We make pneumatic components and sell them through dealers to builders of loaders and transfer machines.
Dealers want a double-acting air cylinder from us that replaces any other of the standard pattern.

1. ISO 15552, 32 mm bore, 450 mm stroke, tolerance +2/-0 mm.
2. It must mate with existing mounts: 544 mm between mounting faces; at each end a 30 d11 pilot, 4 mm long, and four M6 threads on a 32.5 mm square, usable to 16 mm deep. Rod thread M10 x 1.25, 22 mm long, its shoulder 26 mm from the front face when retracted. Ports G1/8.
3. It moves guided loads of up to 30 kg, also upward, at 6 bar. Top speed is 800 mm/s with light loads.
4. It stops level loads by itself at both ends: 30 kg at 350 mm/s, or 6 kg at 800 mm/s. The user tunes this from outside, and no adjuster may come out under pressure.
5. Supply is filtered air at 1 to 10 bar. Ports and adjusters are reached from one side.
6. Users must be able to sense the piston anywhere along the stroke, from any side, with no wiring inside.
7. Body no more than 52 mm square; mass no more than 2.5 kg.
8. Indoor machines with oil mist and damp air, -10 to 70 °C.
9. 2,000 a year. Other strokes must follow without new tooling.
10. Works cost of €60 or less, so that the dealer's margin fits under the usual list price.
11. A dealer's workshop can change the seals with ordinary keys. The inside must arrive clean.

# The design

**What the air and the load ask for**

The bore is given, so I check force first. At 6 bar the full piston gives 0.6 × 804 mm² = 482 N outward. A 12 mm rod takes 113 mm² away, which leaves 415 N inward. Lifting 30 kg plus about 0.55 kg of rod and piston needs 300 N: 62% of the outward force and 72% of the inward. The rest covers friction and acceleration.

The structure has to stand 10 bar, or 804 N. The long rod in compression is the case to watch. Pinned at both ends over the full extended 1,047 mm, and with the barrel counted as no stiffer than the rod, a 12 mm steel rod buckles at π² × 210,000 × 1,008 / 1,047² = 1,900 N. That is 2.4 times the load. A 10 mm rod would buckle at about 930 N, too close to 804 N.

Side load is another matter. With the rod fully out, the front bush and the piston's guide ring are only 47 mm apart, centre to centre, while the load's shoulder is 479 mm from the bush. Ten newtons across that shoulder put about 113 N on the bush. The load must therefore run on its own guide, as the brief says.

**One corner, two threads**

A round tube with tie rods is the obvious layout. It needs four more rods cut for every stroke, and clamp bands for switches. I prefer a profile barrel: one extrusion in 6063-T6, 45 mm square, sawn to 483 mm. A new stroke changes only the saw length here and on the rod. Each face carries a dovetail slot about 8 mm wide at the mouth and 4 mm deep, so a switch can sit anywhere along any side. Below the slot 2.5 mm of wall remains; at 10 bar the hoop stress is 1 × 32 / (2 × 2.5) = 6.4 MPa. The section is about 855 mm², so the barrel weighs 1.1 kg. In steel it would weigh 3.2 kg and break the mass limit alone. The bore is cold drawn to Ra 0.4 and hard anodised to 32 H8, so nobody has to hone it.

The standard wants mounting threads on the 32.5 mm square, which is also where the barrel has metal for the cap screws. One piece does both jobs. The sleeve screw has a head 22 mm long, sunk in the cap, with an M6 thread inside it for the mount; its M6 shank reaches 14 mm into the barrel. At 6 Nm each screw clamps with about 6 / (0.2 × 0.006) = 5,000 N, against 201 N of air load at 10 bar. At 16,000 a year it is cold headed.

For the caps I weigh die casting against sawing from an extruded bar. Two dies at an assumed €15,000 each, spread over three years, add €5 to every cylinder, and the bores still need turning. So the caps are 6061-T6 extrusion, 47 mm square and 30.5 mm long between their faces, turned from both sides and anodised.

The port's spot face and the adjuster's mouth need 12.55 mm between centres, but lie only 8.5 mm apart along the cap. I set them 12 mm apart sideways as well. Both caps share this drilling, turned end for end, and both ports and both adjusters face one way. The rear cap also has a small sunk ring near one corner of that face.

**Stopping on trapped air**

Rubber alone can't stop 2 J gently in 1.5 mm, so air does the work. A 16 mm sleeve in front of the piston and a 16 mm spear behind it enter lip seals in the caps about 21 mm before the end. The trapped air leaves through a 1.5 mm duct, past a needle and into the cap's cavity.

The sizing case is 6 kg at 800 mm/s: with the moving parts, 6.55 × 0.8² / 2 = 2.1 J. The supply adds 482 N × 0.021 m = 10.1 J. The trapped volume is 603 mm² × 21 mm = 12.7 cm³, so its pressure must average 9.6 bar. With 10 bar supply that average is 15 bar, at which the barrel wall sees 9.6 MPa. The peak is higher and has to be measured.

On reversal, air must reach the piston quickly. A separate check valve in each cap means more drilling and more parts. Instead the cushion seal floats 0.7 mm in its groove: trapped air seats it, and supply air lifts it and passes round it through 34 mm², more than the 28 mm² of the feed hole. Until the bumper leaves the cap, its notches open less than 10 mm² to the cavity, so the start from the stop is to be tested. At 800 mm/s that hole carries 800 × 804 / 28 = 23 m/s, which is modest.

The needle moves through three turns of its M6 x 0.5 thread, 1.5 mm of travel. A ring over it stops its shoulder, so it can't be wound out under pressure. Staked in, that ring would tie the needle's O-ring to the whole cap, so it has an M8 x 0.5 thread and a hexagon hole for a 5 mm key. At 1 Nm on its own 2.5 mm key, the needle presses on the ring with 1 / (0.2 × 0.006) = 830 N, which the ring's 2.6 full turns carry at about 35 MPa in the cap. At a friction of 0.15 the shoulder then drags the ring with 0.34 Nm, but the ring's larger thread grips with 0.49 Nm. Low-strength locking fluid holds it besides, and the ring's plain nose seats between the fluid and the needle's thread. Needle and ring are stainless 303 because they sit open to damp air.

The final stop is a 1.5 mm nitrile bumper on each piston face. Three notches and a ring channel in the cap's face keep air moving when the bumper is pressed flat.

**The moving stack**

Turning the front sleeve in one piece with the rod would mean cutting a 16 mm bar down over half a metre and chroming it afterwards. I buy C45 bar, 12 f7, already hard chromed, and machine only its ends. Sleeve, piston and spear are clamped on the rod by one M6 bolt, again at about 5,000 N. The sleeve's flange sits on a ring of only 31 mm² at the rod's shoulder, which gives 163 MPa. An overtightened bolt would bring 6061 near its yield, so the sleeve is 7075-T6. The spear carries the bolt head on 44 mm², 113 MPa, and stays 6061-T6.

The piston is 20 mm long and holds two opposed lip seals, an acetal guide ring and a magnet ring. The magnet runs 3 mm below the slot's floor. All seals, the guide ring, the magnet and the 12 x 15 x 12 bronze bush are bought. There are no cables. Hoses and speed throttles go on the ports.

**Stroke, assembly and service**

The stops stand 450.8 mm apart. Barrel ±0.1, piston ±0.05, two spigots ±0.1 each and two bumpers ±0.2 each add up to ±0.75, so the stroke lies between 450.05 and 451.55 mm.

The caps are filled with their seals and valves first. The rear cap is screwed on, the piston slides in from the front, and the front cap follows over a greased fitting sleeve that keeps the rod's thread off the seal. For service, four screws and a 6 mm key free the front cap and rod. With the air off and the needle screwed in, the 5 mm key reaches 2.3 mm into the ring and undoes it, and the needle winds out. Polyethylene plugs close the ports until use.

**Check against the brief**

1. Stroke: met with the bumpers unpressed, 450.05 to 451.55 mm. At 10 bar they may give an estimated 0.4 mm more; that this stays inside 452 is to be tested.
2. Interfaces: met, with 483 + 2 × 30.5 = 544 mm between faces, 29.9 mm pilots (d11 allows 29.805 to 29.935) 4 mm long, M6 on the 32.5 mm square, G1/8 ports and the rod's shoulder 26 mm out. The mounting thread runs from 4.5 to 17.5 mm below the face, so short screws find little of it and must give way to ones that reach near 16 mm. The first 2.5 mm of the rod thread's 22 are a relief. The rod's shoulder, cut by the spanner flats, offers only about 7 mm² round an 11 mm hole. A tightened nut would crush that, so a plate needs a second nut behind it.
3. Load: met on force, 300 N against 415 N in the weaker direction. Friction and top speed are to be tested.
4. Stopping: to be tested. I estimate 2.5 J of capacity against 1.9 and 2.1 J. 30 kg at 800 mm/s would be 9.8 J, and that, like more than 10 kg moving down, needs shock absorbers on the machine. The captive needle is met.
5. Access from one side: met. Steady supply at 10 bar: met, with 6.4 MPa in the barrel against a yield of about 170 MPa, and 804 N on a rod that buckles at 1,900 N. Smooth running at 1 bar is to be tested.
6. Sensing: slots on all four sides are met; switching is to be tested. The slots are too wide for bare T-slot or C-slot switches, so users need clamps.
7. Size and mass: met, 47 mm square and about 2 kg.
8. Environment: to be tested.
9. Other strokes: met; both profiles serve other strokes too, though a longer rod must be checked again for buckling. Volume: not shown; the machine and assembly hours for 2,000 a year have to be worked out.
10. Cost: not costed; pieces, bought parts and labour must be priced against the €60 before release. Sawn profiles, bought chromed bar, one drilling pattern and no casting dies serve it.
11. Service: met. The needles' O-rings come out with the needles, once the screwed rings over them are undone. All seals can be changed with hexagon keys, a spanner, a pick, the fitting sleeve and fresh locking fluid for the piston bolt and the two rings. Cleanliness: the port plugs keep dirt out, but a clean inside at assembly isn't shown; washing of the cut pieces must be specified and its result checked.

There is no brake. If the air is dumped, only seal friction holds the rod, so a raised load needs its own lock.

design.py (build123d, millimetres) builds the pieces and their assembly, and ends with product, the parts list, where each made piece names the folder of its shop programs. Its other words: bodies: what moves as one, the first standing still; joins: how the copies of a body hold; joints: a tree, each at 0 in the pose drawn; holds_by: the pair that keeps a setting, or hand, or load; loose: taken away before the rest moves; flexible: thin and springy; stops: copies that meet at the end of a range; order: each copy with the way it comes from, and how far; show: about six seconds of the product at work; comes_out: pulls right out; yearly: how many are made in a year; spec: the ratings, loads, sizes and flows of such a product; drives: what moves each axis; tools: tool points with their payload; tolerances: datums, sizes and fits that matter, by piece.

FILE: design.py
"""Double-acting pneumatic profile cylinder, 32 bore x 450 stroke, with adjustable cushions and a piston magnet."""

from math import cos, hypot, pi, radians, tan

from build123d import *


# Main sizes
BORE = 32
STROKE = 450
OVERTRAVEL = 0.8  # the stroke's tolerance is +2/-0 (ISO 15552), so the stops stand this much further apart
TRAVEL = STROKE + OVERTRAVEL
BODY_LENGTH = 94 + STROKE  # ISO 15552 L8
BOLT_SQUARE = 32.5  # ISO 15552 TG
WORKING_BAR, HIGHEST_BAR = 6, 10
EDGE = 0.5  # usual chamfer
SMALL_EDGE = 0.3
LEAD_ANGLE = 20  # of the lead-ins on bore, spigots, rod, seal housing, sleeve and spear
LEAD_SLOPE = tan(radians(LEAD_ANGLE))
PROFILE_R = 0.5  # corners of both extrusions
DRILL_POINT = 140

# Cap profile
CAP_SIZE = 47
CAP_LENGTH = 30.5
CAP_REBATE = 3
FIELD_WIDTH, FIELD_DEPTH, FIELD_RAMP = 23, 0.5, 1.5  # sunk middle of each face
FIELD_Y = CAP_SIZE / 2 - FIELD_DEPTH
PILOT_D, PILOT_LENGTH = 30 - 0.1, 4  # ISO 15552 B = 30 d11, VA and VD
NOSE_D, NOSE_LENGTH = 27.5, 18

# Inner side of both caps
SPIGOT_D, SPIGOT_LENGTH, SPIGOT_LEAD = BORE - 0.1, 5 - OVERTRAVEL / 2, 0.3
SPIGOT_Z = CAP_LENGTH + SPIGOT_LENGTH
CORD, GLAND_DEPTH, GLAND_WIDTH = 1.5, 1.2, 2  # static O-rings and their grooves
BARREL_RING_D = 29.5
BARREL_GLAND_D, BARREL_GLAND_Z = BORE - 2 * GLAND_DEPTH, CAP_LENGTH + 1.5
CAVITY_D, CAVITY_MOUTH_D, CAVITY_Z = 18, 19, 8
CAVITY_DEPTH = SPIGOT_Z - CAVITY_Z
CUSHION_GROOVE_D, CUSHION_GROOVE_WIDTH, CUSHION_GROOVE_WALL = 22, 5.2, 1.5  # for a PP cushion seal
CUSHION_GROOVE_Z = SPIGOT_Z - CUSHION_GROOVE_WALL - CUSHION_GROOVE_WIDTH
SCREW_HOLE_D, SCREW_SINK_D, SCREW_SINK_DEPTH = 6.6, 10.6, 22.5

# Rod guide in the front cap
BUSH_D, BUSH_LENGTH, BUSH_PRESS = 15, 12, 0.03  # ISO 2795 bush, r7 in an H7 seat
BUSH_BORE = 12.04  # E7 as sold; it is pressed in on a sizing pin and closes to 12.02, which leaves the rod 0.05 of play
BUSH_Z = CAVITY_Z - BUSH_LENGTH
ROD_HOLE_D = 13
HOUSING_D, HOUSING_DEPTH, HOUSING_LEAD = 22, 13, 1.5  # housing of an EU rod seal
BEAD_GROOVE_D, BEAD_R, BEAD_DEPTH = 24, 1.1, 3.5  # its retaining groove

# Port: G1/8 to ISO 228
PORT_X, PORT_Z = -4.5, 16
PORT_D, PORT_PITCH, PORT_CORE_D = 9.73, 25.4 / 28, 8.8
PORT_THREAD_DEPTH, PORT_CORE_DEPTH = 8, 9.5  # below the spot face
SPOT_D, SPOT_DEPTH = 16.5, 1
SPOT_Y = FIELD_Y - SPOT_DEPTH
FEED_D, FEED_END_Y = 6, 2.5  # from the port to the cavity

# Cushion valve; heights are from the cylinder's axis
NEEDLE_X, NEEDLE_Z = 7.5, 24.5
RETAINER_D, RETAINER_PITCH, RETAINER_Y = 8, 0.5, 20.2  # a screwed ring, so that the needle can be taken out for service
RETAINER_HEIGHT = FIELD_Y - RETAINER_Y
RETAINER_THREAD_Y = RETAINER_Y + 0.2  # the bottoming tap stops short of the retainer's seat
RETAINER_NOSE_D, RETAINER_NOSE = 7.2, 0.8  # plain, to stay clear of the tap's lead
RETAINER_SOCKET = 5.05  # for a 5 mm key; the needle's neck passes through it
NEEDLE_THREAD, NEEDLE_PITCH = 6, 0.5
VALVE_BORE, VALVE_LEAD_ANGLE = 5, 30
VALVE_LEAD = (NEEDLE_THREAD - NEEDLE_PITCH - VALVE_BORE) / 2 / tan(radians(VALVE_LEAD_ANGLE))
SEAT_D, SEAT_Y = 2, 8.7
DUCT_D, DUCT_X, DUCT_Y = 1.5, 8.5, SEAT_Y + 0.8
CHANNEL_R, CHANNEL_WIDTH, CHANNEL_DEPTH = hypot(DUCT_X, DUCT_Y), 2, 0.8  # ring in the spigot's face
MARK_X, MARK_Z, MARK_D, MARK_R, MARK_DEPTH = -15, 27, 2.6, 0.75, 0.5  # sunk ring on the rear cap

# Cushion needle; heights are from the circle on which it seats
NEEDLE_TRAVEL, NEEDLE_OPEN = 1.5, 0.75
CONE_ANGLE, CONE_TIP, CONE_ROOT = 20, 1.5, 1
STEM_D = VALVE_BORE - 0.1
NEEDLE_RING_D, NEEDLE_CORD = 3.3, 1
NEEDLE_GLAND_D, NEEDLE_GLAND_Z, NEEDLE_GLAND_WIDTH = 3.4, 1.8, 1.4
NEEDLE_SHOULDER = RETAINER_Y - NEEDLE_TRAVEL - SEAT_Y
NEEDLE_THREAD_Z = NEEDLE_SHOULDER - 3.2  # five full turns stay engaged at every setting
NECK_D, NEEDLE_TOP = 4.7, NEEDLE_SHOULDER + 2
NEEDLE_KEY, NEEDLE_KEY_DEPTH, NEEDLE_PILOT_DEPTH = 2.5, 2.2, 2.8
NEEDLE_SOCKET = NEEDLE_KEY + 0.05
TAP_LEAD, CHIP_ROOM = 2 * NEEDLE_PITCH, 0.8  # the bottoming tap's lead lies wholly below the seated needle's thread
VALVE_THREAD_Y = SEAT_Y + NEEDLE_THREAD_Z - TAP_LEAD
VALVE_CORE_Y = VALVE_THREAD_Y - CHIP_ROOM

# Barrel profile
BARREL_SIZE = 45
BARREL_LENGTH = BODY_LENGTH - 2 * CAP_LENGTH
BARREL_REBATE = 2.5
SLOT_MOUTH, SLOT_FLOOR, SLOT_DEPTH = 8, 10.5, 4  # dovetail for switch clamps that drop in and spread
GROOVE_OFFSET, GROOVE_MOUTH, GROOVE_FLOOR, GROOVE_DEPTH = 10.4, 6, 3.5, 3
BORE_LEAD = 1.5
BARREL_THREAD_DEPTH = 18

# Sleeve screw: holds a cap and carries a mounting thread (ISO 15552 RT = M6, BG = 16 at least)
M6, M6_PITCH, M6_CORE = 6, 1, 5
HEAD_D, HEAD_LENGTH, SHANK_LENGTH = 10, 22, 22
HEAD_R = 0.25  # under the head
HEAD_SOCKET, HEAD_KEY_DEPTH = 6.1, 4  # for a 6 mm key
MOUNT_THREAD_DEPTH, MOUNT_CORE_DEPTH = 17, 19

# Piston
PISTON_D, PISTON_BORE = 31.4, 9
END_LAND, LAND = 1.5, 1
SEAL_GROOVE_D, SEAL_GROOVE_WIDTH = 24, 3.5
MAGNET_BORE, MAGNET_D, MAGNET_GROOVE_WIDTH, MAGNET_GAP = 25, 31, 3, 0.5
WEAR_BORE, WEAR_GROOVE_WIDTH, WEAR_GAP = 29, 4, 1.5
WEAR_PLAY, SIDE_PLAY = 0.1, 0.2
WEAR_Z = END_LAND + SEAL_GROOVE_WIDTH + LAND
MAGNET_Z = WEAR_Z + WEAR_GROOVE_WIDTH + LAND
FRONT_SEAL_Z = MAGNET_Z + MAGNET_GROOVE_WIDTH + LAND
PISTON_LENGTH = FRONT_SEAL_Z + SEAL_GROOVE_WIDTH + END_LAND
PISTON_GROOVES = [  # root diameter, start, width
    (SEAL_GROOVE_D, END_LAND, SEAL_GROOVE_WIDTH),
    (WEAR_BORE, WEAR_Z, WEAR_GROOVE_WIDTH),
    (MAGNET_BORE, MAGNET_Z, MAGNET_GROOVE_WIDTH),
    (SEAL_GROOVE_D, FRONT_SEAL_Z, SEAL_GROOVE_WIDTH),
]
PISTON_GLAND_D = PISTON_BORE + 2 * GLAND_DEPTH
JOURNAL_D = PISTON_BORE - 0.04  # of rod and spear in the piston

# Cushion sleeve, spear and bumpers
CUSHION_D, CUSHION_LENGTH, CUSHION_LEAD = 16, 27.5, 2
CUSHIONED = 21  # the last part of the stroke, over which a cushion seal is closed
SLEEVE_BORE, SLEEVE_FLANGE, FLANGE_HOLE_D, FLANGE_EDGE = 12.1, 3, 9.2, 0.15
SPEAR_PILOT, SPEAR_SINK_D, SPEAR_SINK_DEPTH = 3, 10.5, 7
BUMPER_D, BUMPER_BORE, BUMPER_THICKNESS = 30, 14, 1.5
NOTCHES, NOTCH_D, NOTCH_ROOT_D = 3, 7, 17.5
BOLT_LENGTH, BOLT_HEAD_D, BOLT_HEAD, BOLT_KEY = 35, 10, 6, 5  # ISO 4762 M6

# Rod: ISO 15552 KK = M10 x 1.25, A = 22, WH = 26
ROD_SIZE = 12
ROD_D = ROD_SIZE - 0.03  # over the chrome: piston rod bar 12 f7, sold hard chromed 20 um and polished to Ra 0.2
ROD_THREAD, ROD_PITCH, ROD_THREAD_LENGTH, ROD_OUT = 10, 1.25, 22, 26
RELIEF_D, RELIEF_WIDTH, TIP_CHAMFER, JOURNAL_LEAD = 8.2, 2.5, 1, 1.5  # relief and lead-in
SHOULDER_D = 11.6  # the load seats on it
SHOULDER_LEAD = (ROD_D - SHOULDER_D) / 2 / LEAD_SLOPE
FLATS, FLATS_LENGTH, FLATS_RAMP_ANGLE = 10, 6, 30  # ISO 15552 SW
JOURNAL_LENGTH = SLEEVE_FLANGE + PISTON_LENGTH - SPEAR_PILOT - 1
ROD_TAP_DEPTH, ROD_CORE_DEPTH = 14, 17
NUT_FLATS, NUT_HEIGHT, NUT_OUT, NUT_TURN = 17, 5, 8.5, 25

# Bought seals
LIP_PRESS = 0.45  # how far a free lip stands into the face that it seals on
PISTON_SEAL_WIDTH, ROD_SEAL_LENGTH = 3.25, 10.7
SEAL_FLOAT, SEAL_BYPASS = 0.7, 0.6  # the cushion seal's end play in its groove, and the gap round its body
RIBS, RIB_WIDTH, RIB_HEIGHT = 8, 1.5, 1  # of the cushion seal

# Port plug
PLUG_D, PLUG_HEAD, PLUG_RIM, PLUG_DISH = 16, 1.4, 1, 0.2
PIP_D = 1.2  # left by the gate
PLUG_STEM, PLUG_WALL, PLUG_DRAFT = 6, 1, 1
PLUG_STEM_D = PORT_CORE_D + 0.2  # it wedges on the crests of the G1/8 thread

# Places along the cylinder, retracted, from the rear mounting face
AXIS_HEIGHT = CAP_SIZE / 2
PISTON_X = SPIGOT_Z + BUMPER_THICKNESS
PISTON_FRONT_X = PISTON_X + PISTON_LENGTH
ROD_X = PISTON_FRONT_X + SLEEVE_FLANGE
ROD_LENGTH = BODY_LENGTH + ROD_OUT - ROD_X  # between its shoulders
ROD_TIP = ROD_LENGTH + ROD_THREAD_LENGTH
NUT_X = BODY_LENGTH + ROD_OUT + NUT_OUT
CORNERS = [(u * BOLT_SQUARE / 2, v * BOLT_SQUARE / 2) for u, v in ((1, 1), (-1, 1), (-1, -1), (1, -1))]

UP = (Align.CENTER, Align.CENTER, Align.MIN)
DOWN = (Align.CENTER, Align.CENTER, Align.MAX)


def point_of(d):
    """Height of a drill's point."""
    return d / 2 / tan(radians(DRILL_POINT / 2))


def half_section(*points, plane=Plane.XZ):
    """Sketch for a revolve, from (diameter, height) points."""
    with BuildSketch(plane) as section:
        Polygon(*[(d / 2, h) for d, h in points], align=None)
    return section.sketch


def blind_thread(face, way, thread_depth, core_depth):
    """Half section of a countersunk, blind M6 hole that runs from z = face the given way."""
    steps = [(0, 0), (M6 + 2 * SMALL_EDGE, 0), (M6, SMALL_EDGE), (M6, thread_depth), (M6_CORE, thread_depth),
             (M6_CORE, core_depth), (0, core_depth + point_of(M6_CORE))]
    return half_section(*[(d, face + way * depth) for d, depth in steps])


def four_faces(half_face):
    """A square outline from the points between the middle of its top face and the corner's rebate."""
    face = [(-x, y) for x, y in reversed(half_face[:-1])] + half_face
    outline = []
    for _ in range(4):
        outline += face
        face = [(y, -x) for x, y in face]
    return outline[::-1]


def cap_profile():
    half, land = CAP_SIZE / 2, CAP_SIZE / 2 - CAP_REBATE
    with BuildSketch() as profile:
        Polygon(*four_faces([(FIELD_WIDTH / 2, FIELD_Y), (FIELD_WIDTH / 2 + FIELD_RAMP, half), (land, half), (land, land)]), align=None)
        fillet([v for v in profile.vertices() if min(abs(v.X), abs(v.Y)) > land - PROFILE_R], PROFILE_R)
    return profile.sketch


def barrel_profile():
    half, land = BARREL_SIZE / 2, BARREL_SIZE / 2 - BARREL_REBATE
    with BuildSketch() as profile:
        Polygon(*four_faces([
            (SLOT_FLOOR / 2, half - SLOT_DEPTH), (SLOT_MOUTH / 2, half),
            (GROOVE_OFFSET - GROOVE_MOUTH / 2, half), (GROOVE_OFFSET - GROOVE_FLOOR / 2, half - GROOVE_DEPTH),
            (GROOVE_OFFSET + GROOVE_FLOOR / 2, half - GROOVE_DEPTH), (GROOVE_OFFSET + GROOVE_MOUTH / 2, half),
            (land, half), (land, land)]), align=None)
        fillet(profile.vertices(), PROFILE_R)
    return profile.sketch


def make_barrel():
    with BuildPart() as barrel:
        extrude(barrel_profile(), BARREL_LENGTH)
        # Bore: cold drawn to Ra 0.4, and 32 H8 once hard anodised; it has a lead-in for the seals at each end
        mouth = BORE + 2 * BORE_LEAD * LEAD_SLOPE
        revolve(half_section((0, 0), (mouth, 0), (BORE, BORE_LEAD), (BORE, BARREL_LENGTH - BORE_LEAD), (mouth, BARREL_LENGTH), (0, BARREL_LENGTH)),
                Axis.Z, mode=Mode.SUBTRACT)
        # Screw ports run through the corners and are tapped at both ends
        with Locations(*CORNERS):
            Cylinder(M6_CORE / 2, BARREL_LENGTH, align=UP, mode=Mode.SUBTRACT)
        with Locations(Plane.YX, Plane.XY.offset(BARREL_LENGTH)), Locations(*CORNERS):
            CounterSinkHole(M6 / 2, M6 / 2 + SMALL_EDGE, BARREL_THREAD_DEPTH, 90)
    return barrel.part


def cap_block():
    """What both caps share. The mounting face is z = 0, the barrel lies toward +z and the port faces +y."""
    with BuildPart() as cap:
        extrude(cap_profile(), CAP_LENGTH)
        # Spigot with its O-ring groove
        revolve(half_section(
            (0, CAP_LENGTH), (SPIGOT_D, CAP_LENGTH), (SPIGOT_D, BARREL_GLAND_Z), (BARREL_GLAND_D, BARREL_GLAND_Z),
            (BARREL_GLAND_D, BARREL_GLAND_Z + GLAND_WIDTH), (SPIGOT_D, BARREL_GLAND_Z + GLAND_WIDTH), (SPIGOT_D, SPIGOT_Z - SPIGOT_LEAD),
            (SPIGOT_D - 2 * SPIGOT_LEAD * LEAD_SLOPE, SPIGOT_Z), (0, SPIGOT_Z)), Axis.Z)
        # Locating pilot
        Cylinder(PILOT_D / 2, PILOT_LENGTH, align=DOWN)
        chamfer(cap.edges().sort_by(Axis.Z)[0], EDGE)
        # Cushion cavity and the groove for its seal, whose inner wall is the seal's seat
        with Locations((0, 0, SPIGOT_Z)):
            Hole(CAVITY_D / 2, CAVITY_DEPTH)
            CounterSinkHole(CAVITY_MOUTH_D / 2, CAVITY_MOUTH_D / 2 + SMALL_EDGE, CUSHION_GROOVE_WALL, 90)
        with Locations((0, 0, CUSHION_GROOVE_Z)):
            Cylinder(CUSHION_GROOVE_D / 2, CUSHION_GROOVE_WIDTH, align=UP, mode=Mode.SUBTRACT)
        # Sunk holes for the sleeve screws
        with Locations(*CORNERS):
            Cylinder(SCREW_HOLE_D / 2, CAP_LENGTH, align=UP, mode=Mode.SUBTRACT)
        with Locations(Plane.YX), Locations(*CORNERS):
            CounterSinkHole(SCREW_SINK_D / 2, SCREW_SINK_D / 2 + SMALL_EDGE / 2, SCREW_SINK_DEPTH, 90)
        # Port: spot face, thread, core and feed hole
        thread_y, core_y = SPOT_Y - PORT_THREAD_DEPTH, SPOT_Y - PORT_CORE_DEPTH
        port = half_section(
            (0, CAP_SIZE), (SPOT_D, CAP_SIZE), (SPOT_D, SPOT_Y), (PORT_D + 2 * SMALL_EDGE, SPOT_Y), (PORT_D, SPOT_Y - SMALL_EDGE),
            (PORT_D, thread_y), (PORT_CORE_D, thread_y), (PORT_CORE_D, core_y), (FEED_D, core_y - point_of(PORT_CORE_D - FEED_D)),
            (FEED_D, FEED_END_Y), (0, FEED_END_Y), plane=Plane((PORT_X, 0, PORT_Z)))
        revolve(port, Axis((PORT_X, 0, PORT_Z), (0, 1, 0)), mode=Mode.SUBTRACT)
        # Cushion valve: mouth, retainer's seat, thread, sealing bore and seat
        core, retainer_core = NEEDLE_THREAD - NEEDLE_PITCH, RETAINER_D - RETAINER_PITCH
        valve = half_section(
            (0, CAP_SIZE / 2), (RETAINER_D + 2 * (SMALL_EDGE + FIELD_DEPTH), CAP_SIZE / 2), (RETAINER_D, FIELD_Y - SMALL_EDGE),
            (RETAINER_D, RETAINER_THREAD_Y), (retainer_core, RETAINER_THREAD_Y), (retainer_core, RETAINER_Y),
            (NEEDLE_THREAD, RETAINER_Y), (NEEDLE_THREAD, VALVE_THREAD_Y), (core, VALVE_THREAD_Y), (core, VALVE_CORE_Y),
            (VALVE_BORE, VALVE_CORE_Y - VALVE_LEAD), (VALVE_BORE, SEAT_Y), (SEAT_D, SEAT_Y), (SEAT_D, FEED_END_Y),
            (0, FEED_END_Y), plane=Plane((NEEDLE_X, 0, NEEDLE_Z)))
        revolve(valve, Axis((NEEDLE_X, 0, NEEDLE_Z), (0, 1, 0)), mode=Mode.SUBTRACT)
        # Duct from the spigot's face to the valve
        with Locations((DUCT_X, DUCT_Y, SPIGOT_Z)):
            Hole(DUCT_D / 2, SPIGOT_Z - NEEDLE_Z)
        # Ring channel: it joins the duct to the bumper's notches, however the rod is turned
        with BuildSketch(Plane.XY.offset(SPIGOT_Z)):
            Circle(CHANNEL_R + CHANNEL_WIDTH / 2)
            Circle(CHANNEL_R - CHANNEL_WIDTH / 2, mode=Mode.SUBTRACT)
        extrude(amount=-CHANNEL_DEPTH, mode=Mode.SUBTRACT)
    return cap.part


def make_rear_cap():
    with BuildPart() as cap:
        add(cap_block())
        with Locations(Location((MARK_X, CAP_SIZE / 2 - MARK_DEPTH + MARK_R, MARK_Z), (90, 0, 0))):
            Torus(MARK_D / 2, MARK_R, mode=Mode.SUBTRACT)
    return cap.part


def make_front_cap():
    with BuildPart() as cap:
        add(cap_block())
        Cylinder(NOSE_D / 2, NOSE_LENGTH, align=DOWN)
        chamfer(cap.edges().sort_by(Axis.Z)[0], EDGE)
        # Seal housing, rod hole and bush seat
        tip, floor = -NOSE_LENGTH, HOUSING_DEPTH - NOSE_LENGTH
        revolve(half_section(
            (0, tip), (HOUSING_D + 2 * HOUSING_LEAD * LEAD_SLOPE, tip), (HOUSING_D, tip + HOUSING_LEAD), (HOUSING_D, floor),
            (ROD_HOLE_D, floor), (ROD_HOLE_D, BUSH_Z), (BUSH_D, BUSH_Z), (BUSH_D, CAVITY_Z - EDGE), (BUSH_D + 2 * EDGE, CAVITY_Z),
            (0, CAVITY_Z)), Axis.Z, mode=Mode.SUBTRACT)
        with Locations((0, 0, tip + BEAD_DEPTH)):
            Torus(BEAD_GROOVE_D / 2 - BEAD_R, BEAD_R, mode=Mode.SUBTRACT)
    return cap.part


def make_sleeve_screw():
    """The head stands on z = 0 and the shank points to -z."""
    with BuildPart() as screw:
        Cylinder(HEAD_D / 2, HEAD_LENGTH, align=UP)
        chamfer(screw.edges().filter_by(GeomType.CIRCLE), SMALL_EDGE)
        Cylinder(M6 / 2, SHANK_LENGTH, align=DOWN)
        chamfer(screw.edges().sort_by(Axis.Z)[0], EDGE)
        fillet(screw.edges().filter_by_position(Axis.Z, 0, 0).sort_by(SortBy.RADIUS)[0], HEAD_R)
        revolve(blind_thread(HEAD_LENGTH, -1, MOUNT_THREAD_DEPTH, MOUNT_CORE_DEPTH), Axis.Z, mode=Mode.SUBTRACT)
        with BuildSketch(Plane.XY.offset(HEAD_LENGTH)):
            RegularPolygon(HEAD_SOCKET / 2, 6, major_radius=False)
        extrude(amount=-HEAD_KEY_DEPTH, mode=Mode.SUBTRACT)
    return screw.part


def make_piston_rod():
    """The shoulder for the piston is z = 0."""
    with BuildPart() as rod:
        relief_end = ROD_LENGTH + RELIEF_WIDTH
        revolve(half_section(
            (0, -JOURNAL_LENGTH), (JOURNAL_D - 2 * JOURNAL_LEAD * LEAD_SLOPE, -JOURNAL_LENGTH), (JOURNAL_D, JOURNAL_LEAD - JOURNAL_LENGTH),
            (JOURNAL_D, 0), (ROD_D - 2 * SMALL_EDGE, 0), (ROD_D, SMALL_EDGE), (ROD_D, ROD_LENGTH - SHOULDER_LEAD),
            (SHOULDER_D, ROD_LENGTH), (RELIEF_D, ROD_LENGTH), (RELIEF_D, relief_end), (ROD_THREAD, relief_end),
            (ROD_THREAD, ROD_TIP - TIP_CHAMFER), (ROD_THREAD - 2 * TIP_CHAMFER, ROD_TIP), (0, ROD_TIP)), Axis.Z)
        # Spanner flats; each runs out in a ramp that lifts the seal's lips onto the rod
        foot, ramp = ROD_LENGTH - FLATS_LENGTH, (ROD_SIZE - FLATS / 2) / tan(radians(FLATS_RAMP_ANGLE))
        with BuildSketch(Plane.YZ):
            Polygon((FLATS / 2, foot), (ROD_SIZE, foot - ramp), (ROD_SIZE, ROD_LENGTH), (FLATS / 2, ROD_LENGTH), align=None)
            mirror(about=Plane.YZ)
        extrude(amount=ROD_SIZE / 2, both=True, mode=Mode.SUBTRACT)
        revolve(blind_thread(-JOURNAL_LENGTH, 1, ROD_TAP_DEPTH, ROD_CORE_DEPTH), Axis.Z, mode=Mode.SUBTRACT)
    return rod.part


def make_piston():
    with BuildPart() as piston:
        Cylinder(PISTON_D / 2, PISTON_LENGTH, align=UP)
        chamfer(piston.edges().filter_by(GeomType.CIRCLE), EDGE)
        for root, start, width in PISTON_GROOVES:
            revolve(half_section((root, start), (BORE, start), (BORE, start + width), (root, start + width)), Axis.Z, mode=Mode.SUBTRACT)
        with Locations(Plane.YX):
            CounterSinkHole(PISTON_BORE / 2, PISTON_BORE / 2 + SMALL_EDGE, PISTON_LENGTH, 90)
        # Recess for the O-ring on the rod
        with Locations((0, 0, PISTON_LENGTH)):
            CounterSinkHole(PISTON_GLAND_D / 2, PISTON_GLAND_D / 2 + SMALL_EDGE, GLAND_WIDTH, 90)
    return piston.part


def cushion_section():
    """Outside of sleeve and spear: the bumper's neck at z = 0, the sealing diameter and a tapered nose."""
    return half_section(
        (0, 0), (BUMPER_BORE, 0), (BUMPER_BORE, BUMPER_THICKNESS), (CUSHION_D, BUMPER_THICKNESS), (CUSHION_D, CUSHION_LENGTH - CUSHION_LEAD),
        (CUSHION_D - 2 * CUSHION_LEAD * LEAD_SLOPE, CUSHION_LENGTH), (0, CUSHION_LENGTH))


def make_cushion_sleeve():
    with BuildPart() as sleeve:
        revolve(cushion_section(), Axis.Z)
        with Locations((0, 0, CUSHION_LENGTH)):
            CounterSinkHole(SLEEVE_BORE / 2, SLEEVE_BORE / 2 + SMALL_EDGE, CUSHION_LENGTH - SLEEVE_FLANGE, 90)
        # The flange's hole clears the radius at the rod's shoulder
        with Locations((0, 0, SLEEVE_FLANGE)):
            CounterSinkHole(FLANGE_HOLE_D / 2, FLANGE_HOLE_D / 2 + FLANGE_EDGE, SLEEVE_FLANGE, 90)
    return sleeve.part


def make_cushion_spear():
    with BuildPart() as spear:
        revolve(cushion_section(), Axis.Z)
        Cylinder(JOURNAL_D / 2, SPEAR_PILOT, align=DOWN)
        chamfer(spear.edges().sort_by(Axis.Z)[0], SMALL_EDGE)
        with Locations((0, 0, CUSHION_LENGTH)):
            CounterSinkHole(SPEAR_SINK_D / 2, SPEAR_SINK_D / 2 + SMALL_EDGE, SPEAR_SINK_DEPTH, 90)
            Hole(SCREW_HOLE_D / 2, CUSHION_LENGTH + SPEAR_PILOT)
    return spear.part


def bumper_outline():
    """A disc whose notches lead the air from the cap's cavity to the whole piston face."""
    with BuildSketch() as outline:
        Circle(BUMPER_D / 2)
        with PolarLocations((NOTCH_ROOT_D + NOTCH_D) / 2, NOTCHES):
            Circle(NOTCH_D / 2, mode=Mode.SUBTRACT)
    return outline.sketch


def make_bumper():
    with BuildPart() as bumper:
        extrude(bumper_outline(), BUMPER_THICKNESS)
        Hole(BUMPER_BORE / 2)
    return bumper.part


def cone_d(z):
    """Diameter of the needle's cone at z."""
    return SEAT_D + 2 * z * tan(radians(CONE_ANGLE))


def make_cushion_needle():
    with BuildPart() as needle:
        gland_end, flank = NEEDLE_GLAND_Z + NEEDLE_GLAND_WIDTH, (NEEDLE_THREAD - STEM_D) / 2
        revolve(half_section(
            (0, -CONE_TIP), (cone_d(-CONE_TIP), -CONE_TIP), (cone_d(CONE_ROOT), CONE_ROOT), (STEM_D - 2 * SMALL_EDGE, CONE_ROOT),
            (STEM_D, CONE_ROOT + SMALL_EDGE), (STEM_D, NEEDLE_GLAND_Z), (NEEDLE_GLAND_D, NEEDLE_GLAND_Z), (NEEDLE_GLAND_D, gland_end),
            (STEM_D, gland_end), (STEM_D, NEEDLE_THREAD_Z), (NEEDLE_THREAD, NEEDLE_THREAD_Z + flank), (NEEDLE_THREAD, NEEDLE_SHOULDER),
            (NECK_D, NEEDLE_SHOULDER), (NECK_D, NEEDLE_TOP - SMALL_EDGE), (NECK_D - 2 * SMALL_EDGE, NEEDLE_TOP), (0, NEEDLE_TOP)), Axis.Z)
        # Hexagon socket, with chip room below it
        floor = NEEDLE_TOP - NEEDLE_PILOT_DEPTH
        revolve(half_section((0, NEEDLE_TOP), (NEEDLE_KEY, NEEDLE_TOP), (NEEDLE_KEY, floor), (0, floor - point_of(NEEDLE_KEY))),
                Axis.Z, mode=Mode.SUBTRACT)
        with BuildSketch(Plane.XY.offset(NEEDLE_TOP)):
            RegularPolygon(NEEDLE_SOCKET / 2, 6, major_radius=False)
        extrude(amount=-NEEDLE_KEY_DEPTH, mode=Mode.SUBTRACT)
    return needle.part


def make_needle_retainer():
    """A screwed ring: its plain nose seats at z = 0 and its thread lies above."""
    with BuildPart() as retainer:
        flank = (RETAINER_D - RETAINER_NOSE_D) / 2
        revolve(half_section(
            (0, 0), (RETAINER_NOSE_D, 0), (RETAINER_NOSE_D, RETAINER_NOSE), (RETAINER_D, RETAINER_NOSE + flank),
            (RETAINER_D, RETAINER_HEIGHT - SMALL_EDGE), (RETAINER_D - 2 * SMALL_EDGE, RETAINER_HEIGHT), (0, RETAINER_HEIGHT)), Axis.Z)
        with BuildSketch(Plane.XY.offset(RETAINER_HEIGHT)):
            RegularPolygon(RETAINER_SOCKET / 2, 6, major_radius=False)
        extrude(amount=-RETAINER_HEIGHT, mode=Mode.SUBTRACT)
    return retainer.part


def make_port_plug():
    """The head's underside is z = 0; the hollow stem wedges in the G1/8 thread."""
    with BuildPart() as plug:
        Cylinder(PLUG_D / 2, PLUG_HEAD, align=UP)
        fillet(plug.edges().sort_by(Axis.Z)[-1], EDGE)
        dish, floor = PLUG_D - 2 * PLUG_RIM, PLUG_HEAD - PLUG_DISH
        revolve(half_section((0, floor), (dish - 2 * PLUG_DISH, floor), (dish, PLUG_HEAD), (0, PLUG_HEAD)), Axis.Z, mode=Mode.SUBTRACT)
        with Locations((0, 0, floor)):
            Cone(PIP_D / 2, PIP_D / 2 - PLUG_DISH / 2, PLUG_DISH, align=UP)
        taper = 2 * PLUG_STEM * tan(radians(PLUG_DRAFT))
        inside = PLUG_STEM_D - 2 * PLUG_WALL - taper
        revolve(half_section((PLUG_STEM_D, 0), (PLUG_STEM_D - taper * (1 - EDGE / PLUG_STEM), EDGE - PLUG_STEM),
                             (PLUG_STEM_D - taper - EDGE, -PLUG_STEM), (inside, -PLUG_STEM), (inside - taper, 0)), Axis.Z)
    return plug.part


def make_rod_bush():
    with BuildPart() as bush:
        Cylinder((BUSH_D + BUSH_PRESS) / 2, BUSH_LENGTH, align=UP)
        Hole(BUSH_BORE / 2)
        chamfer(bush.edges().filter_by(GeomType.CIRCLE), SMALL_EDGE)
    return bush.part


def make_rod_seal():
    """Wiper lip at z = 0, flush with the nose; pressure lips toward +z, the inner one with a lead-in wider than the rod; a bead snaps into the housing."""
    lip, heel, end = ROD_D - 2 * LIP_PRESS, ROD_SIZE + 1, ROD_SEAL_LENGTH
    with BuildPart() as seal:
        revolve(half_section(
            (lip, 0.4), (heel + 0.5, 0), (heel + 3, 2.5), (HOUSING_D - 3, 2.5), (HOUSING_D - 2, 1), (HOUSING_D, 1), (HOUSING_D, end - 3),
            (HOUSING_D + 2 * LIP_PRESS, end - 0.6), (HOUSING_D - 2, end), (HOUSING_D - 4, end - 3.5), (heel + 3, end - 3.5),
            (heel + 1, end), (ROD_SIZE + 0.4, end), (lip, end - 1.2), (heel, end - 4), (heel, 3)), Axis.Z)
        with Locations((0, 0, BEAD_DEPTH)):
            Torus(BEAD_GROOVE_D / 2 - BEAD_R, BEAD_R - 0.05)
    return seal.part


def make_piston_seal():
    """U-cup with its heel at z = 0 and its lips toward +z."""
    root, end = SEAL_GROOVE_D, PISTON_SEAL_WIDTH
    with BuildPart() as seal:
        revolve(half_section(
            (root, 0), (PISTON_D, 0), (PISTON_D, 1), (BORE + 2 * LIP_PRESS, end - 0.5), (BORE - 1.4, end), (BORE - 3, 1.4),
            (root + 3, 1.4), (root + 1.8, end), (root - 2 * LIP_PRESS, end - 0.5), (root, 1)), Axis.Z)
    return seal.part


def make_cushion_seal():
    """Floating one-way seal: its back at z = 0, its lip and ribs toward the piston. Trapped air presses the back onto its seat;
    supply air lifts it off, and passes behind it, round its body and between the ribs."""
    outside, end = CUSHION_GROOVE_D - 2 * SEAL_BYPASS, CUSHION_GROOVE_WIDTH - SEAL_FLOAT
    face, rim = end - RIB_HEIGHT, CAVITY_MOUTH_D + 0.2
    with BuildPart() as seal:
        revolve(half_section(
            (CUSHION_D + 1.2, 0), (outside, 0), (outside, face), (rim, face), (rim - 0.3, end / 2), (rim - 0.9, end / 2),
            (CUSHION_D + 1, end - 0.3), (CUSHION_D - 2 * LIP_PRESS, end - 0.9)), Axis.Z)
        # Ribs centre it in the groove and keep its face off the groove's outer wall
        inner, outer = rim / 2 + 0.1, (CUSHION_GROOVE_D - SIDE_PLAY) / 2
        with Locations((0, 0, end)), PolarLocations((inner + outer) / 2, RIBS):
            Box(outer - inner, RIB_WIDTH, face, align=DOWN)
    return seal.part


def make_wear_ring():
    with BuildPart() as ring:
        Cylinder((BORE - WEAR_PLAY) / 2, WEAR_GROOVE_WIDTH - SIDE_PLAY, align=UP)
        Hole(WEAR_BORE / 2)
        with Locations(Location((0, BORE / 2, WEAR_GROOVE_WIDTH / 2), (0, 45, 0))):
            Box(WEAR_GAP, BORE / 2, BORE / 2, mode=Mode.SUBTRACT)
    return ring.part


def make_magnet_ring():
    """Split, so that it opens over the piston."""
    with BuildPart() as magnet:
        Cylinder(MAGNET_D / 2, MAGNET_GROOVE_WIDTH - SIDE_PLAY, align=UP)
        Hole(MAGNET_BORE / 2)
        with Locations((0, -MAGNET_D / 2, 0)):
            Box(MAGNET_GAP, MAGNET_D / 2, MAGNET_GROOVE_WIDTH, align=UP, mode=Mode.SUBTRACT)
    return magnet.part


def o_ring(bore, cord):
    with BuildPart() as ring:
        Torus((bore + cord) / 2, cord / 2)
    return ring.part


def make_barrel_o_ring():
    return o_ring(BARREL_RING_D, CORD)


def make_piston_o_ring():
    return o_ring(PISTON_BORE, CORD)


def make_needle_o_ring():
    return o_ring(NEEDLE_RING_D, NEEDLE_CORD)


def make_piston_bolt():
    with BuildPart() as bolt:
        Cylinder(BOLT_HEAD_D / 2, BOLT_HEAD, align=UP)
        Cylinder(M6 / 2, BOLT_LENGTH, align=DOWN)
        with BuildSketch(Plane.XY.offset(BOLT_HEAD)):
            RegularPolygon(BOLT_KEY / 2, 6, major_radius=False)
        extrude(amount=-BOLT_HEAD / 2, mode=Mode.SUBTRACT)
    return bolt.part


def make_rod_nut():
    corners = NUT_FLATS / cos(radians(30))
    bevel = (corners - NUT_FLATS + 1) / 2 * tan(radians(30))
    with BuildPart() as nut:
        with BuildSketch():
            RegularPolygon(corners / 2, 6)
        extrude(amount=NUT_HEIGHT)
        revolve(half_section(
            (ROD_THREAD, EDGE), (ROD_THREAD + 2 * EDGE, 0), (NUT_FLATS - 0.5, 0), (corners + 0.5, bevel), (corners + 0.5, NUT_HEIGHT - bevel),
            (NUT_FLATS - 0.5, NUT_HEIGHT), (ROD_THREAD + 2 * EDGE, NUT_HEIGHT), (ROD_THREAD, NUT_HEIGHT - EDGE)), Axis.Z, mode=Mode.INTERSECT)
    return nut.part


def forward(x):
    """On the cylinder's axis, with the piece's z toward the rod's tip and its y up."""
    return Plane((x, 0, AXIS_HEIGHT), x_dir=(0, 1, 0), z_dir=(1, 0, 0)).location


def backward(x):
    return Plane((x, 0, AXIS_HEIGHT), x_dir=(0, -1, 0), z_dir=(-1, 0, 0)).location


def upright(cap, x, y, z):
    """At a point of a cap, with the piece's z out of the port face."""
    return cap * Location((x, y, z), (-90, 0, 0))

REAR, FRONT = forward(0), backward(BODY_LENGTH)
CAPS = (REAR, FRONT)
NEEDLE_Y = SEAT_Y + NEEDLE_OPEN

if __name__ == "__main__":
    sleeve_screw, piston_seal, cushion_seal, bumper = make_sleeve_screw(), make_piston_seal(), make_cushion_seal(), make_bumper()
    needle, retainer, plug = make_cushion_needle(), make_needle_retainer(), make_port_plug()
    barrel_ring, needle_ring = make_barrel_o_ring(), make_needle_o_ring()
    assembly = Compound(children=[
        forward(CAP_LENGTH) * make_barrel(),  # Barrel-1
        REAR * make_rear_cap(),  # Rear cap-1
        FRONT * make_front_cap(),  # Front cap-1
        *[cap * Location((x, y, SCREW_SINK_DEPTH), (180, 0, 0)) * sleeve_screw for cap in CAPS for x, y in CORNERS],  # Sleeve screw
        *[cap * Location((0, 0, BARREL_GLAND_Z + GLAND_WIDTH / 2)) * barrel_ring for cap in CAPS],  # Barrel O-ring
        *[cap * Location((0, 0, CUSHION_GROOVE_Z)) * cushion_seal for cap in CAPS],  # Cushion seal
        *[upright(cap, NEEDLE_X, NEEDLE_Y, NEEDLE_Z) * needle for cap in CAPS],  # Cushion needle
        *[upright(cap, NEEDLE_X, NEEDLE_Y + NEEDLE_GLAND_Z + NEEDLE_GLAND_WIDTH / 2, NEEDLE_Z) * needle_ring for cap in CAPS],  # Needle O-ring
        *[upright(cap, NEEDLE_X, RETAINER_Y, NEEDLE_Z) * retainer for cap in CAPS],  # Needle retainer
        *[upright(cap, PORT_X, SPOT_Y, PORT_Z) * plug for cap in CAPS],  # Port plug
        FRONT * Location((0, 0, BUSH_Z)) * make_rod_bush(),  # Rod bush-1
        FRONT * Location((0, 0, -NOSE_LENGTH)) * make_rod_seal(),  # Rod seal-1
        forward(ROD_X) * make_piston_rod(),  # Piston rod-1
        forward(PISTON_X) * make_piston(),  # Piston-1
        backward(PISTON_X + END_LAND + SEAL_GROOVE_WIDTH) * piston_seal,  # Piston seal-1
        forward(PISTON_X + FRONT_SEAL_Z) * piston_seal,  # Piston seal-2
        forward(PISTON_X + WEAR_Z + SIDE_PLAY / 2) * make_wear_ring(),  # Wear ring-1
        forward(PISTON_X + MAGNET_Z + SIDE_PLAY / 2) * make_magnet_ring(),  # Magnet ring-1
        forward(PISTON_FRONT_X - GLAND_WIDTH / 2) * make_piston_o_ring(),  # Piston O-ring-1
        forward(PISTON_FRONT_X) * make_cushion_sleeve(),  # Cushion sleeve-1
        backward(PISTON_X) * make_cushion_spear(),  # Cushion spear-1
        backward(PISTON_X) * bumper,  # Bumper-1
        forward(PISTON_FRONT_X) * bumper,  # Bumper-2
        backward(PISTON_X - CUSHION_LENGTH + SPEAR_SINK_DEPTH) * make_piston_bolt(),  # Piston bolt-1
        forward(NUT_X) * Rot(0, 0, NUT_TURN) * make_rod_nut(),  # Rod nut-1
    ])


def place(cap, x, y, z):
    """A point of a cap in the product's frame."""
    return [round(v, 3) for v in (cap * Location((x, y, z))).position]


def thread(male, d, pitch, start, end):
    return {"male": male, "d": d, "pitch": pitch, "from": list(start), "to": list(end)}


def put(copies, way, travel):
    return {"put": copies if isinstance(copies, list) else [copies], "from": way, "travel": travel}


def thrust(bar):
    """Newtons on the full piston."""
    return round(bar / 10 * pi * BORE**2 / 4)


AHEAD, BEHIND, ABOVE = [1, 0, 0], [-1, 0, 0], [0, 0, 1]
ENDS = [(1, "rear", REAR, "Rear cap-1"), (2, "front", FRONT, "Front cap-1")]
TURNS_IN, TURNS_OUT = NEEDLE_OPEN / NEEDLE_PITCH * 360, (NEEDLE_TRAVEL - NEEDLE_OPEN) / NEEDLE_PITCH * 360
NUT_BACK, NUT_OFF = NUT_OUT / ROD_PITCH * 360, (ROD_THREAD_LENGTH - NUT_OUT) / ROD_PITCH * 360
CAP_THREADS = [
    thread(False, NEEDLE_THREAD, NEEDLE_PITCH, (NEEDLE_X, RETAINER_Y, NEEDLE_Z), (NEEDLE_X, VALVE_THREAD_Y, NEEDLE_Z)),
    thread(False, RETAINER_D, RETAINER_PITCH, (NEEDLE_X, FIELD_Y, NEEDLE_Z), (NEEDLE_X, RETAINER_THREAD_Y, NEEDLE_Z)),
    thread(False, PORT_D, PORT_PITCH, (PORT_X, SPOT_Y, PORT_Z), (PORT_X, SPOT_Y - PORT_THREAD_DEPTH, PORT_Z)),
]


def cap_steps(n, inward):
    """Seals and cushion valve of one cap."""
    return [put(f"Cushion seal-{n}", inward, 10), put(f"Barrel O-ring-{n}", inward, 10), put(f"@needle {n}", ABOVE, 20),
            put(f"Needle retainer-{n}", ABOVE, 10)]


def air_ways(end, cap, home):
    """From a port to its side of the piston: in mid-stroke, and from the end stop round the lifted cushion seal with the needle shut.
    Then out again past the needle once the cushion has closed."""
    port, chamber = place(cap, PORT_X, SPOT_Y - PORT_THREAD_DEPTH, PORT_Z), place(cap, DUCT_X, DUCT_Y, SPIGOT_Z + 3)
    piston_rim = place(cap, 0, (BORE + BUMPER_D) / 4, SPIGOT_Z + BUMPER_THICKNESS / 2)
    cushioned, valve = abs(home - CUSHIONED / 2), f"{end} cushion"
    return [{"of": "air", "bar": WORKING_BAR, "in": port, "out": chamber, "open": {"stroke": STROKE / 2}, "bore": 3},
            {"of": "air", "bar": WORKING_BAR, "in": port, "out": piston_rim, "open": {"stroke": home, valve: -TURNS_IN, f"{end} bypass": SEAL_FLOAT}},
            {"of": "air", "bar": WORKING_BAR, "in": chamber, "out": port, "open": {"stroke": cushioned, valve: TURNS_OUT},
             "shut": {"stroke": cushioned, valve: -TURNS_IN}}]


product = {
    "name": "Pneumatic profile cylinder 32 x 450",
    "yearly": 2000,
    "pieces": {
        "Barrel": {"folder": "barrel", "material": "aluminium 6063-T6", "finish": "aluminium", "threads": [
            thread(False, M6, M6_PITCH, (x, y, z), (x, y, z + way * BARREL_THREAD_DEPTH))
            for z, way in ((0, 1), (BARREL_LENGTH, -1)) for x, y in CORNERS]},
        "Rear cap": {"folder": "rear_cap", "material": "aluminium 6061-T6", "finish": "aluminium", "threads": CAP_THREADS},
        "Front cap": {"folder": "front_cap", "material": "aluminium 6061-T6", "finish": "aluminium", "threads": CAP_THREADS},
        "Sleeve screw": {"folder": "sleeve_screw", "material": "bolt steel 23MnB4", "finish": "zinc steel", "threads": [
            thread(True, M6, M6_PITCH, (0, 0, -SHANK_LENGTH), (0, 0, -2 * M6_PITCH)),
            thread(False, M6, M6_PITCH, (0, 0, HEAD_LENGTH - HEAD_KEY_DEPTH), (0, 0, HEAD_LENGTH - MOUNT_THREAD_DEPTH))]},
        "Piston rod": {"folder": "piston_rod", "material": "steel C45", "finish": "chrome", "threads": [
            thread(True, ROD_THREAD, ROD_PITCH, (0, 0, ROD_LENGTH + RELIEF_WIDTH), (0, 0, ROD_TIP)),
            thread(False, M6, M6_PITCH, (0, 0, -JOURNAL_LENGTH), (0, 0, ROD_TAP_DEPTH - JOURNAL_LENGTH))]},
        "Piston": {"folder": "piston", "material": "aluminium 6061-T6", "finish": "aluminium"},
        "Cushion sleeve": {"folder": "cushion_sleeve", "material": "aluminium 7075-T6", "finish": "aluminium"},
        "Cushion spear": {"folder": "cushion_spear", "material": "aluminium 6061-T6", "finish": "aluminium"},
        "Cushion needle": {"folder": "cushion_needle", "material": "stainless steel 303", "finish": "stainless steel", "threads": [
            thread(True, NEEDLE_THREAD, NEEDLE_PITCH, (0, 0, NEEDLE_THREAD_Z), (0, 0, NEEDLE_SHOULDER))]},
        "Needle retainer": {"folder": "needle_retainer", "material": "stainless steel 303", "finish": "stainless steel", "threads": [
            thread(True, RETAINER_D, RETAINER_PITCH, (0, 0, RETAINER_NOSE), (0, 0, RETAINER_HEIGHT))]},
        "Bumper": {"folder": "bumper", "material": "rubber NBR", "finish": "black rubber"},
        "Port plug": {"folder": "port_plug", "material": "LDPE", "finish": "#e0bc28 plastic"},
        "Rod bush": {"bought": "sintered bronze bush ISO 2795 12x15x12, E7/r7", "material": "sintered bronze", "finish": "bronze", "grams": 5},
        "Rod seal": {"bought": "polyurethane rod seal and wiper EU 12x22x10.7", "material": "TPU", "finish": "green rubber", "grams": 2.5},
        "Piston seal": {"bought": "polyurethane piston lip seal Z8 32x24x3.25", "material": "TPU", "finish": "green rubber", "grams": 1},
        "Cushion seal": {"bought": "floating polyurethane cushion seal PP 16x22x5.2", "material": "TPU", "finish": "green rubber", "grams": 0.6},
        "Wear ring": {"bought": "split acetal piston guide ring 32x29x3.8", "material": "acetal (POM)", "finish": "white plastic",
                      "grams": 0.8, "flexible": True},
        "Magnet ring": {"bought": "split rubber-bonded ferrite magnet ring 31x25x2.8", "material": "rubber NBR", "finish": "dark grey rubber",
                        "grams": 2.7},  # the rubber is filled with ferrite
        "Barrel O-ring": {"bought": f"ORING {BARREL_RING_D}x{CORD}", "material": "rubber NBR"},
        "Piston O-ring": {"bought": f"ORING {PISTON_BORE}x{CORD}", "material": "rubber NBR"},
        "Needle O-ring": {"bought": f"ORING {NEEDLE_RING_D}x{NEEDLE_CORD}", "material": "rubber NBR"},
        "Piston bolt": {"bought": f"ISO4762 M6x{BOLT_LENGTH}"},
        "Rod nut": {"bought": "thin hexagon nut DIN 439 M10x1.25, 17 across flats", "material": "mild steel S235", "finish": "zinc steel",
                    "grams": 6.5, "threads": [thread(False, ROD_THREAD, ROD_PITCH, (0, 0, 0), (0, 0, NUT_HEIGHT))]},
    },
    "bodies": {
        "barrel": ["Barrel-1", "Rear cap-1", "Front cap-1"],
        "rod": ["Piston rod-1", "Piston-1", "Piston seal-1", "Piston seal-2", "Wear ring-1", "Magnet ring-1", "Piston O-ring-1",
                "Cushion sleeve-1", "Cushion spear-1", "Bumper-1", "Bumper-2", "Piston bolt-1"],
        "nut": ["Rod nut-1"],
        **{f"{end} needle": [f"Cushion needle-{n}", f"Needle O-ring-{n}"] for n, end, _, _ in ENDS},
        **{f"{end} cushion seal": [f"Cushion seal-{n}"] for n, end, _, _ in ENDS},
        **{f"{end} plug": [f"Port plug-{n}"] for n, end, _, _ in ENDS},
    },
    "joins": [
        ["Rod bush-1", "Front cap-1", "press"],
        ["Rod seal-1", "Front cap-1", "snap"],
        *[[f"Needle retainer-{n}", copy, "glue"] for n, _, _, copy in ENDS],  # low-strength locking fluid; tightened to 1 Nm
        ["Piston bolt-1", "Piston rod-1", "glue"],  # locking fluid; this bolt and the sleeve screws are tightened to 6 Nm
    ],
    "joints": [
        # The round rod can also spin in its bush until a guided load is fixed to it
        {"name": "stroke", "type": "slide", "on": "barrel", "moves": "rod", "at": [PISTON_X, 0, AXIS_HEIGHT], "axis": AHEAD, "range": [0, TRAVEL]},
        *[{"name": f"{end} cushion", "type": "screw", "on": "barrel", "moves": f"{end} needle", "at": place(cap, NEEDLE_X, NEEDLE_Y, NEEDLE_Z),
           "axis": ABOVE, "pitch": NEEDLE_PITCH, "range": [-TURNS_IN, TURNS_OUT], "holds_by": [f"Needle O-ring-{n}", copy]}
          for n, end, cap, copy in ENDS],
        # The air moves each cushion seal between its seat and its ribs
        *[{"name": f"{end} bypass", "type": "slide", "on": "barrel", "moves": f"{end} cushion seal", "at": place(cap, 0, 0, CUSHION_GROOVE_Z),
           "axis": AHEAD if n == 1 else BEHIND, "range": [0, SEAL_FLOAT], "holds_by": "load"} for n, end, cap, _ in ENDS],
        # The nut is free on its thread as shipped, and is run up against the load's clevis to lock it
        {"name": "lock nut", "type": "screw", "on": "rod", "moves": "nut", "at": [NUT_X, 0, AXIS_HEIGHT], "axis": AHEAD, "pitch": ROD_PITCH,
         "range": [-NUT_BACK, NUT_OFF], "comes_out": True},
        *[{"name": f"{end} unplug", "type": "slide", "on": "barrel", "moves": f"{end} plug", "at": place(cap, PORT_X, SPOT_Y, PORT_Z),
           "axis": ABOVE, "range": [0, 20], "loose": True} for _, end, cap, _ in ENDS],
    ],
    "stops": [
        {"joint": "stroke", "at": 0, "between": ["Bumper-1", "Rear cap-1"]},
        {"joint": "stroke", "at": TRAVEL, "between": ["Bumper-2", "Front cap-1"]},
        {"joint": "lock nut", "at": -NUT_BACK, "between": ["Rod nut-1", "Piston rod-1"]},
        *[{"joint": f"{end} cushion", "at": -TURNS_IN, "between": [f"Cushion needle-{n}", copy]} for n, end, _, copy in ENDS],
        *[{"joint": f"{end} cushion", "at": TURNS_OUT, "between": [f"Cushion needle-{n}", f"Needle retainer-{n}"]} for n, end, _, _ in ENDS],
        *[{"joint": f"{end} bypass", "at": at, "between": [f"Cushion seal-{n}", copy]} for n, end, _, copy in ENDS for at in (0, SEAL_FLOAT)],
    ],
    # Supply: air at 1 to 10 bar from the machine's 5/2 valve. The rear port extends the rod and the front port retracts it.
    # There are no electrics: the magnet trips the user's switches in the barrel's slots.
    # The ratings are those of the outward stroke; inward they are 415 and 691 N
    "drives": [{"joint": "stroke", "by": ["Barrel-1", "Piston-1"], "rated": thrust(WORKING_BAR), "peak": thrust(HIGHEST_BAR), "speed": 800,
                "brake": False}],
    # 60% of the thrust at 6 bar, on a guide of its own. Top load and top speed don't go together: on the level the cushions take
    # about 2.5 J, which is 30 kg at 400 mm/s or 7 kg at 800. More energy, or over 10 kg moving down, needs shock absorbers on the machine
    "tools": [{"on": "Piston rod-1", "at": [ROD_X + ROD_TIP, 0, AXIS_HEIGHT], "payload_kg": 30}],
    "order": [
        *[{"group": f"needle {n}", "steps": [{"put": [f"Cushion needle-{n}"]}, put(f"Needle O-ring-{n}", [0, 0, -1], 10)]} for n, *_ in ENDS],
        {"group": "rear cap", "steps": [{"put": ["Rear cap-1"]}, *cap_steps(1, AHEAD)]},
        {"group": "front cap", "steps": [{"put": ["Front cap-1"]}, put("Rod bush-1", BEHIND, 45), put("Rod seal-1", AHEAD, 15), *cap_steps(2, BEHIND)]},
        {"group": "piston", "steps": [
            {"put": ["Piston-1"]}, put("Magnet ring-1", AHEAD, 15), put("Wear ring-1", BEHIND, 15), put("Piston seal-1", BEHIND, 10),
            put("Piston seal-2", AHEAD, 10), put("Piston O-ring-1", AHEAD, 10)]},
        {"group": "sleeve", "steps": [{"put": ["Cushion sleeve-1"]}, put("Bumper-2", BEHIND, 10)]},
        {"group": "spear", "steps": [{"put": ["Cushion spear-1"]}, put("Bumper-1", AHEAD, 10)]},
        {"group": "rod", "steps": [
            {"put": ["Piston rod-1"]}, put("@sleeve", BEHIND, 50), put("@piston", BEHIND, 25), put("@spear", BEHIND, 10),
            put("Piston bolt-1", BEHIND, 50)]},
        {"put": ["Barrel-1"]},
        put("@rear cap", BEHIND, 15),
        put([f"Sleeve screw-{n}" for n in (1, 2, 3, 4)], BEHIND, 50),
        put("@rod", AHEAD, BODY_LENGTH - CAP_LENGTH),
        put("@front cap", AHEAD, 90),  # over a greased fitting sleeve that covers the rod's thread
        put([f"Sleeve screw-{n}" for n in (5, 6, 7, 8)], AHEAD, 50),
        put("Rod nut-1", AHEAD, 20),
        put(["Port plug-1", "Port plug-2"], ABOVE, 15),
    ],
    "show": [
        {"move": {"rear unplug": 20, "front unplug": 20}, "seconds": 0.6},
        {"move": {"rear cushion": -180, "front cushion": -180}, "seconds": 0.6},
        {"move": {"stroke": TRAVEL - CUSHIONED}, "seconds": 1.2, "steady": True},
        {"move": {"stroke": TRAVEL}, "seconds": 0.4},
        {"move": {"stroke": CUSHIONED}, "seconds": 1.2, "steady": True},
        {"move": {"stroke": 0}, "seconds": 0.4},
        {"move": {"stroke": TRAVEL}, "seconds": 0.9},
        {"move": {"stroke": 0}, "seconds": 0.9},
    ],
    # The lengths of barrel and piston set the stroke
    "tolerances": {
        "Barrel": {"general": "ISO 2768-mK", "datums": [[BORE / 2 + 1, 0, 0], [BORE / 2, 0, BARREL_LENGTH / 2]],
                   "features": [{"at": [BORE / 2 + 1, 0, BARREL_LENGTH], "place": 0.1}]},
        "Piston": {"general": "ISO 2768-mK", "datums": [[PISTON_D / 4, 0, 0], [PISTON_BORE / 2, 0, PISTON_LENGTH / 2]],
                   "features": [{"at": [PISTON_D / 4, 0, PISTON_LENGTH], "place": 0.05}]},
    },
    "spec": {
        "size": [596, 47, 47],
        "grams": 2000,
        "mates": [["Rear cap-1", "G1/8"], ["Front cap-1", "G1/8"], ["Piston rod-1", "M10x1.25"], ["Sleeve screw-1", "M6"]],
        "flows": [flow for n, end, cap, _ in ENDS for flow in air_ways(end, cap, 0 if n == 1 else TRAVEL)],
        "loads": [{"in": "Barrel-1", "bar": HIGHEST_BAR},
                  {"on": "Piston rod-1", "newtons": thrust(HIGHEST_BAR), "way": BEHIND, "at": [ROD_X + ROD_TIP, 0, AXIS_HEIGHT]}],
    },
}
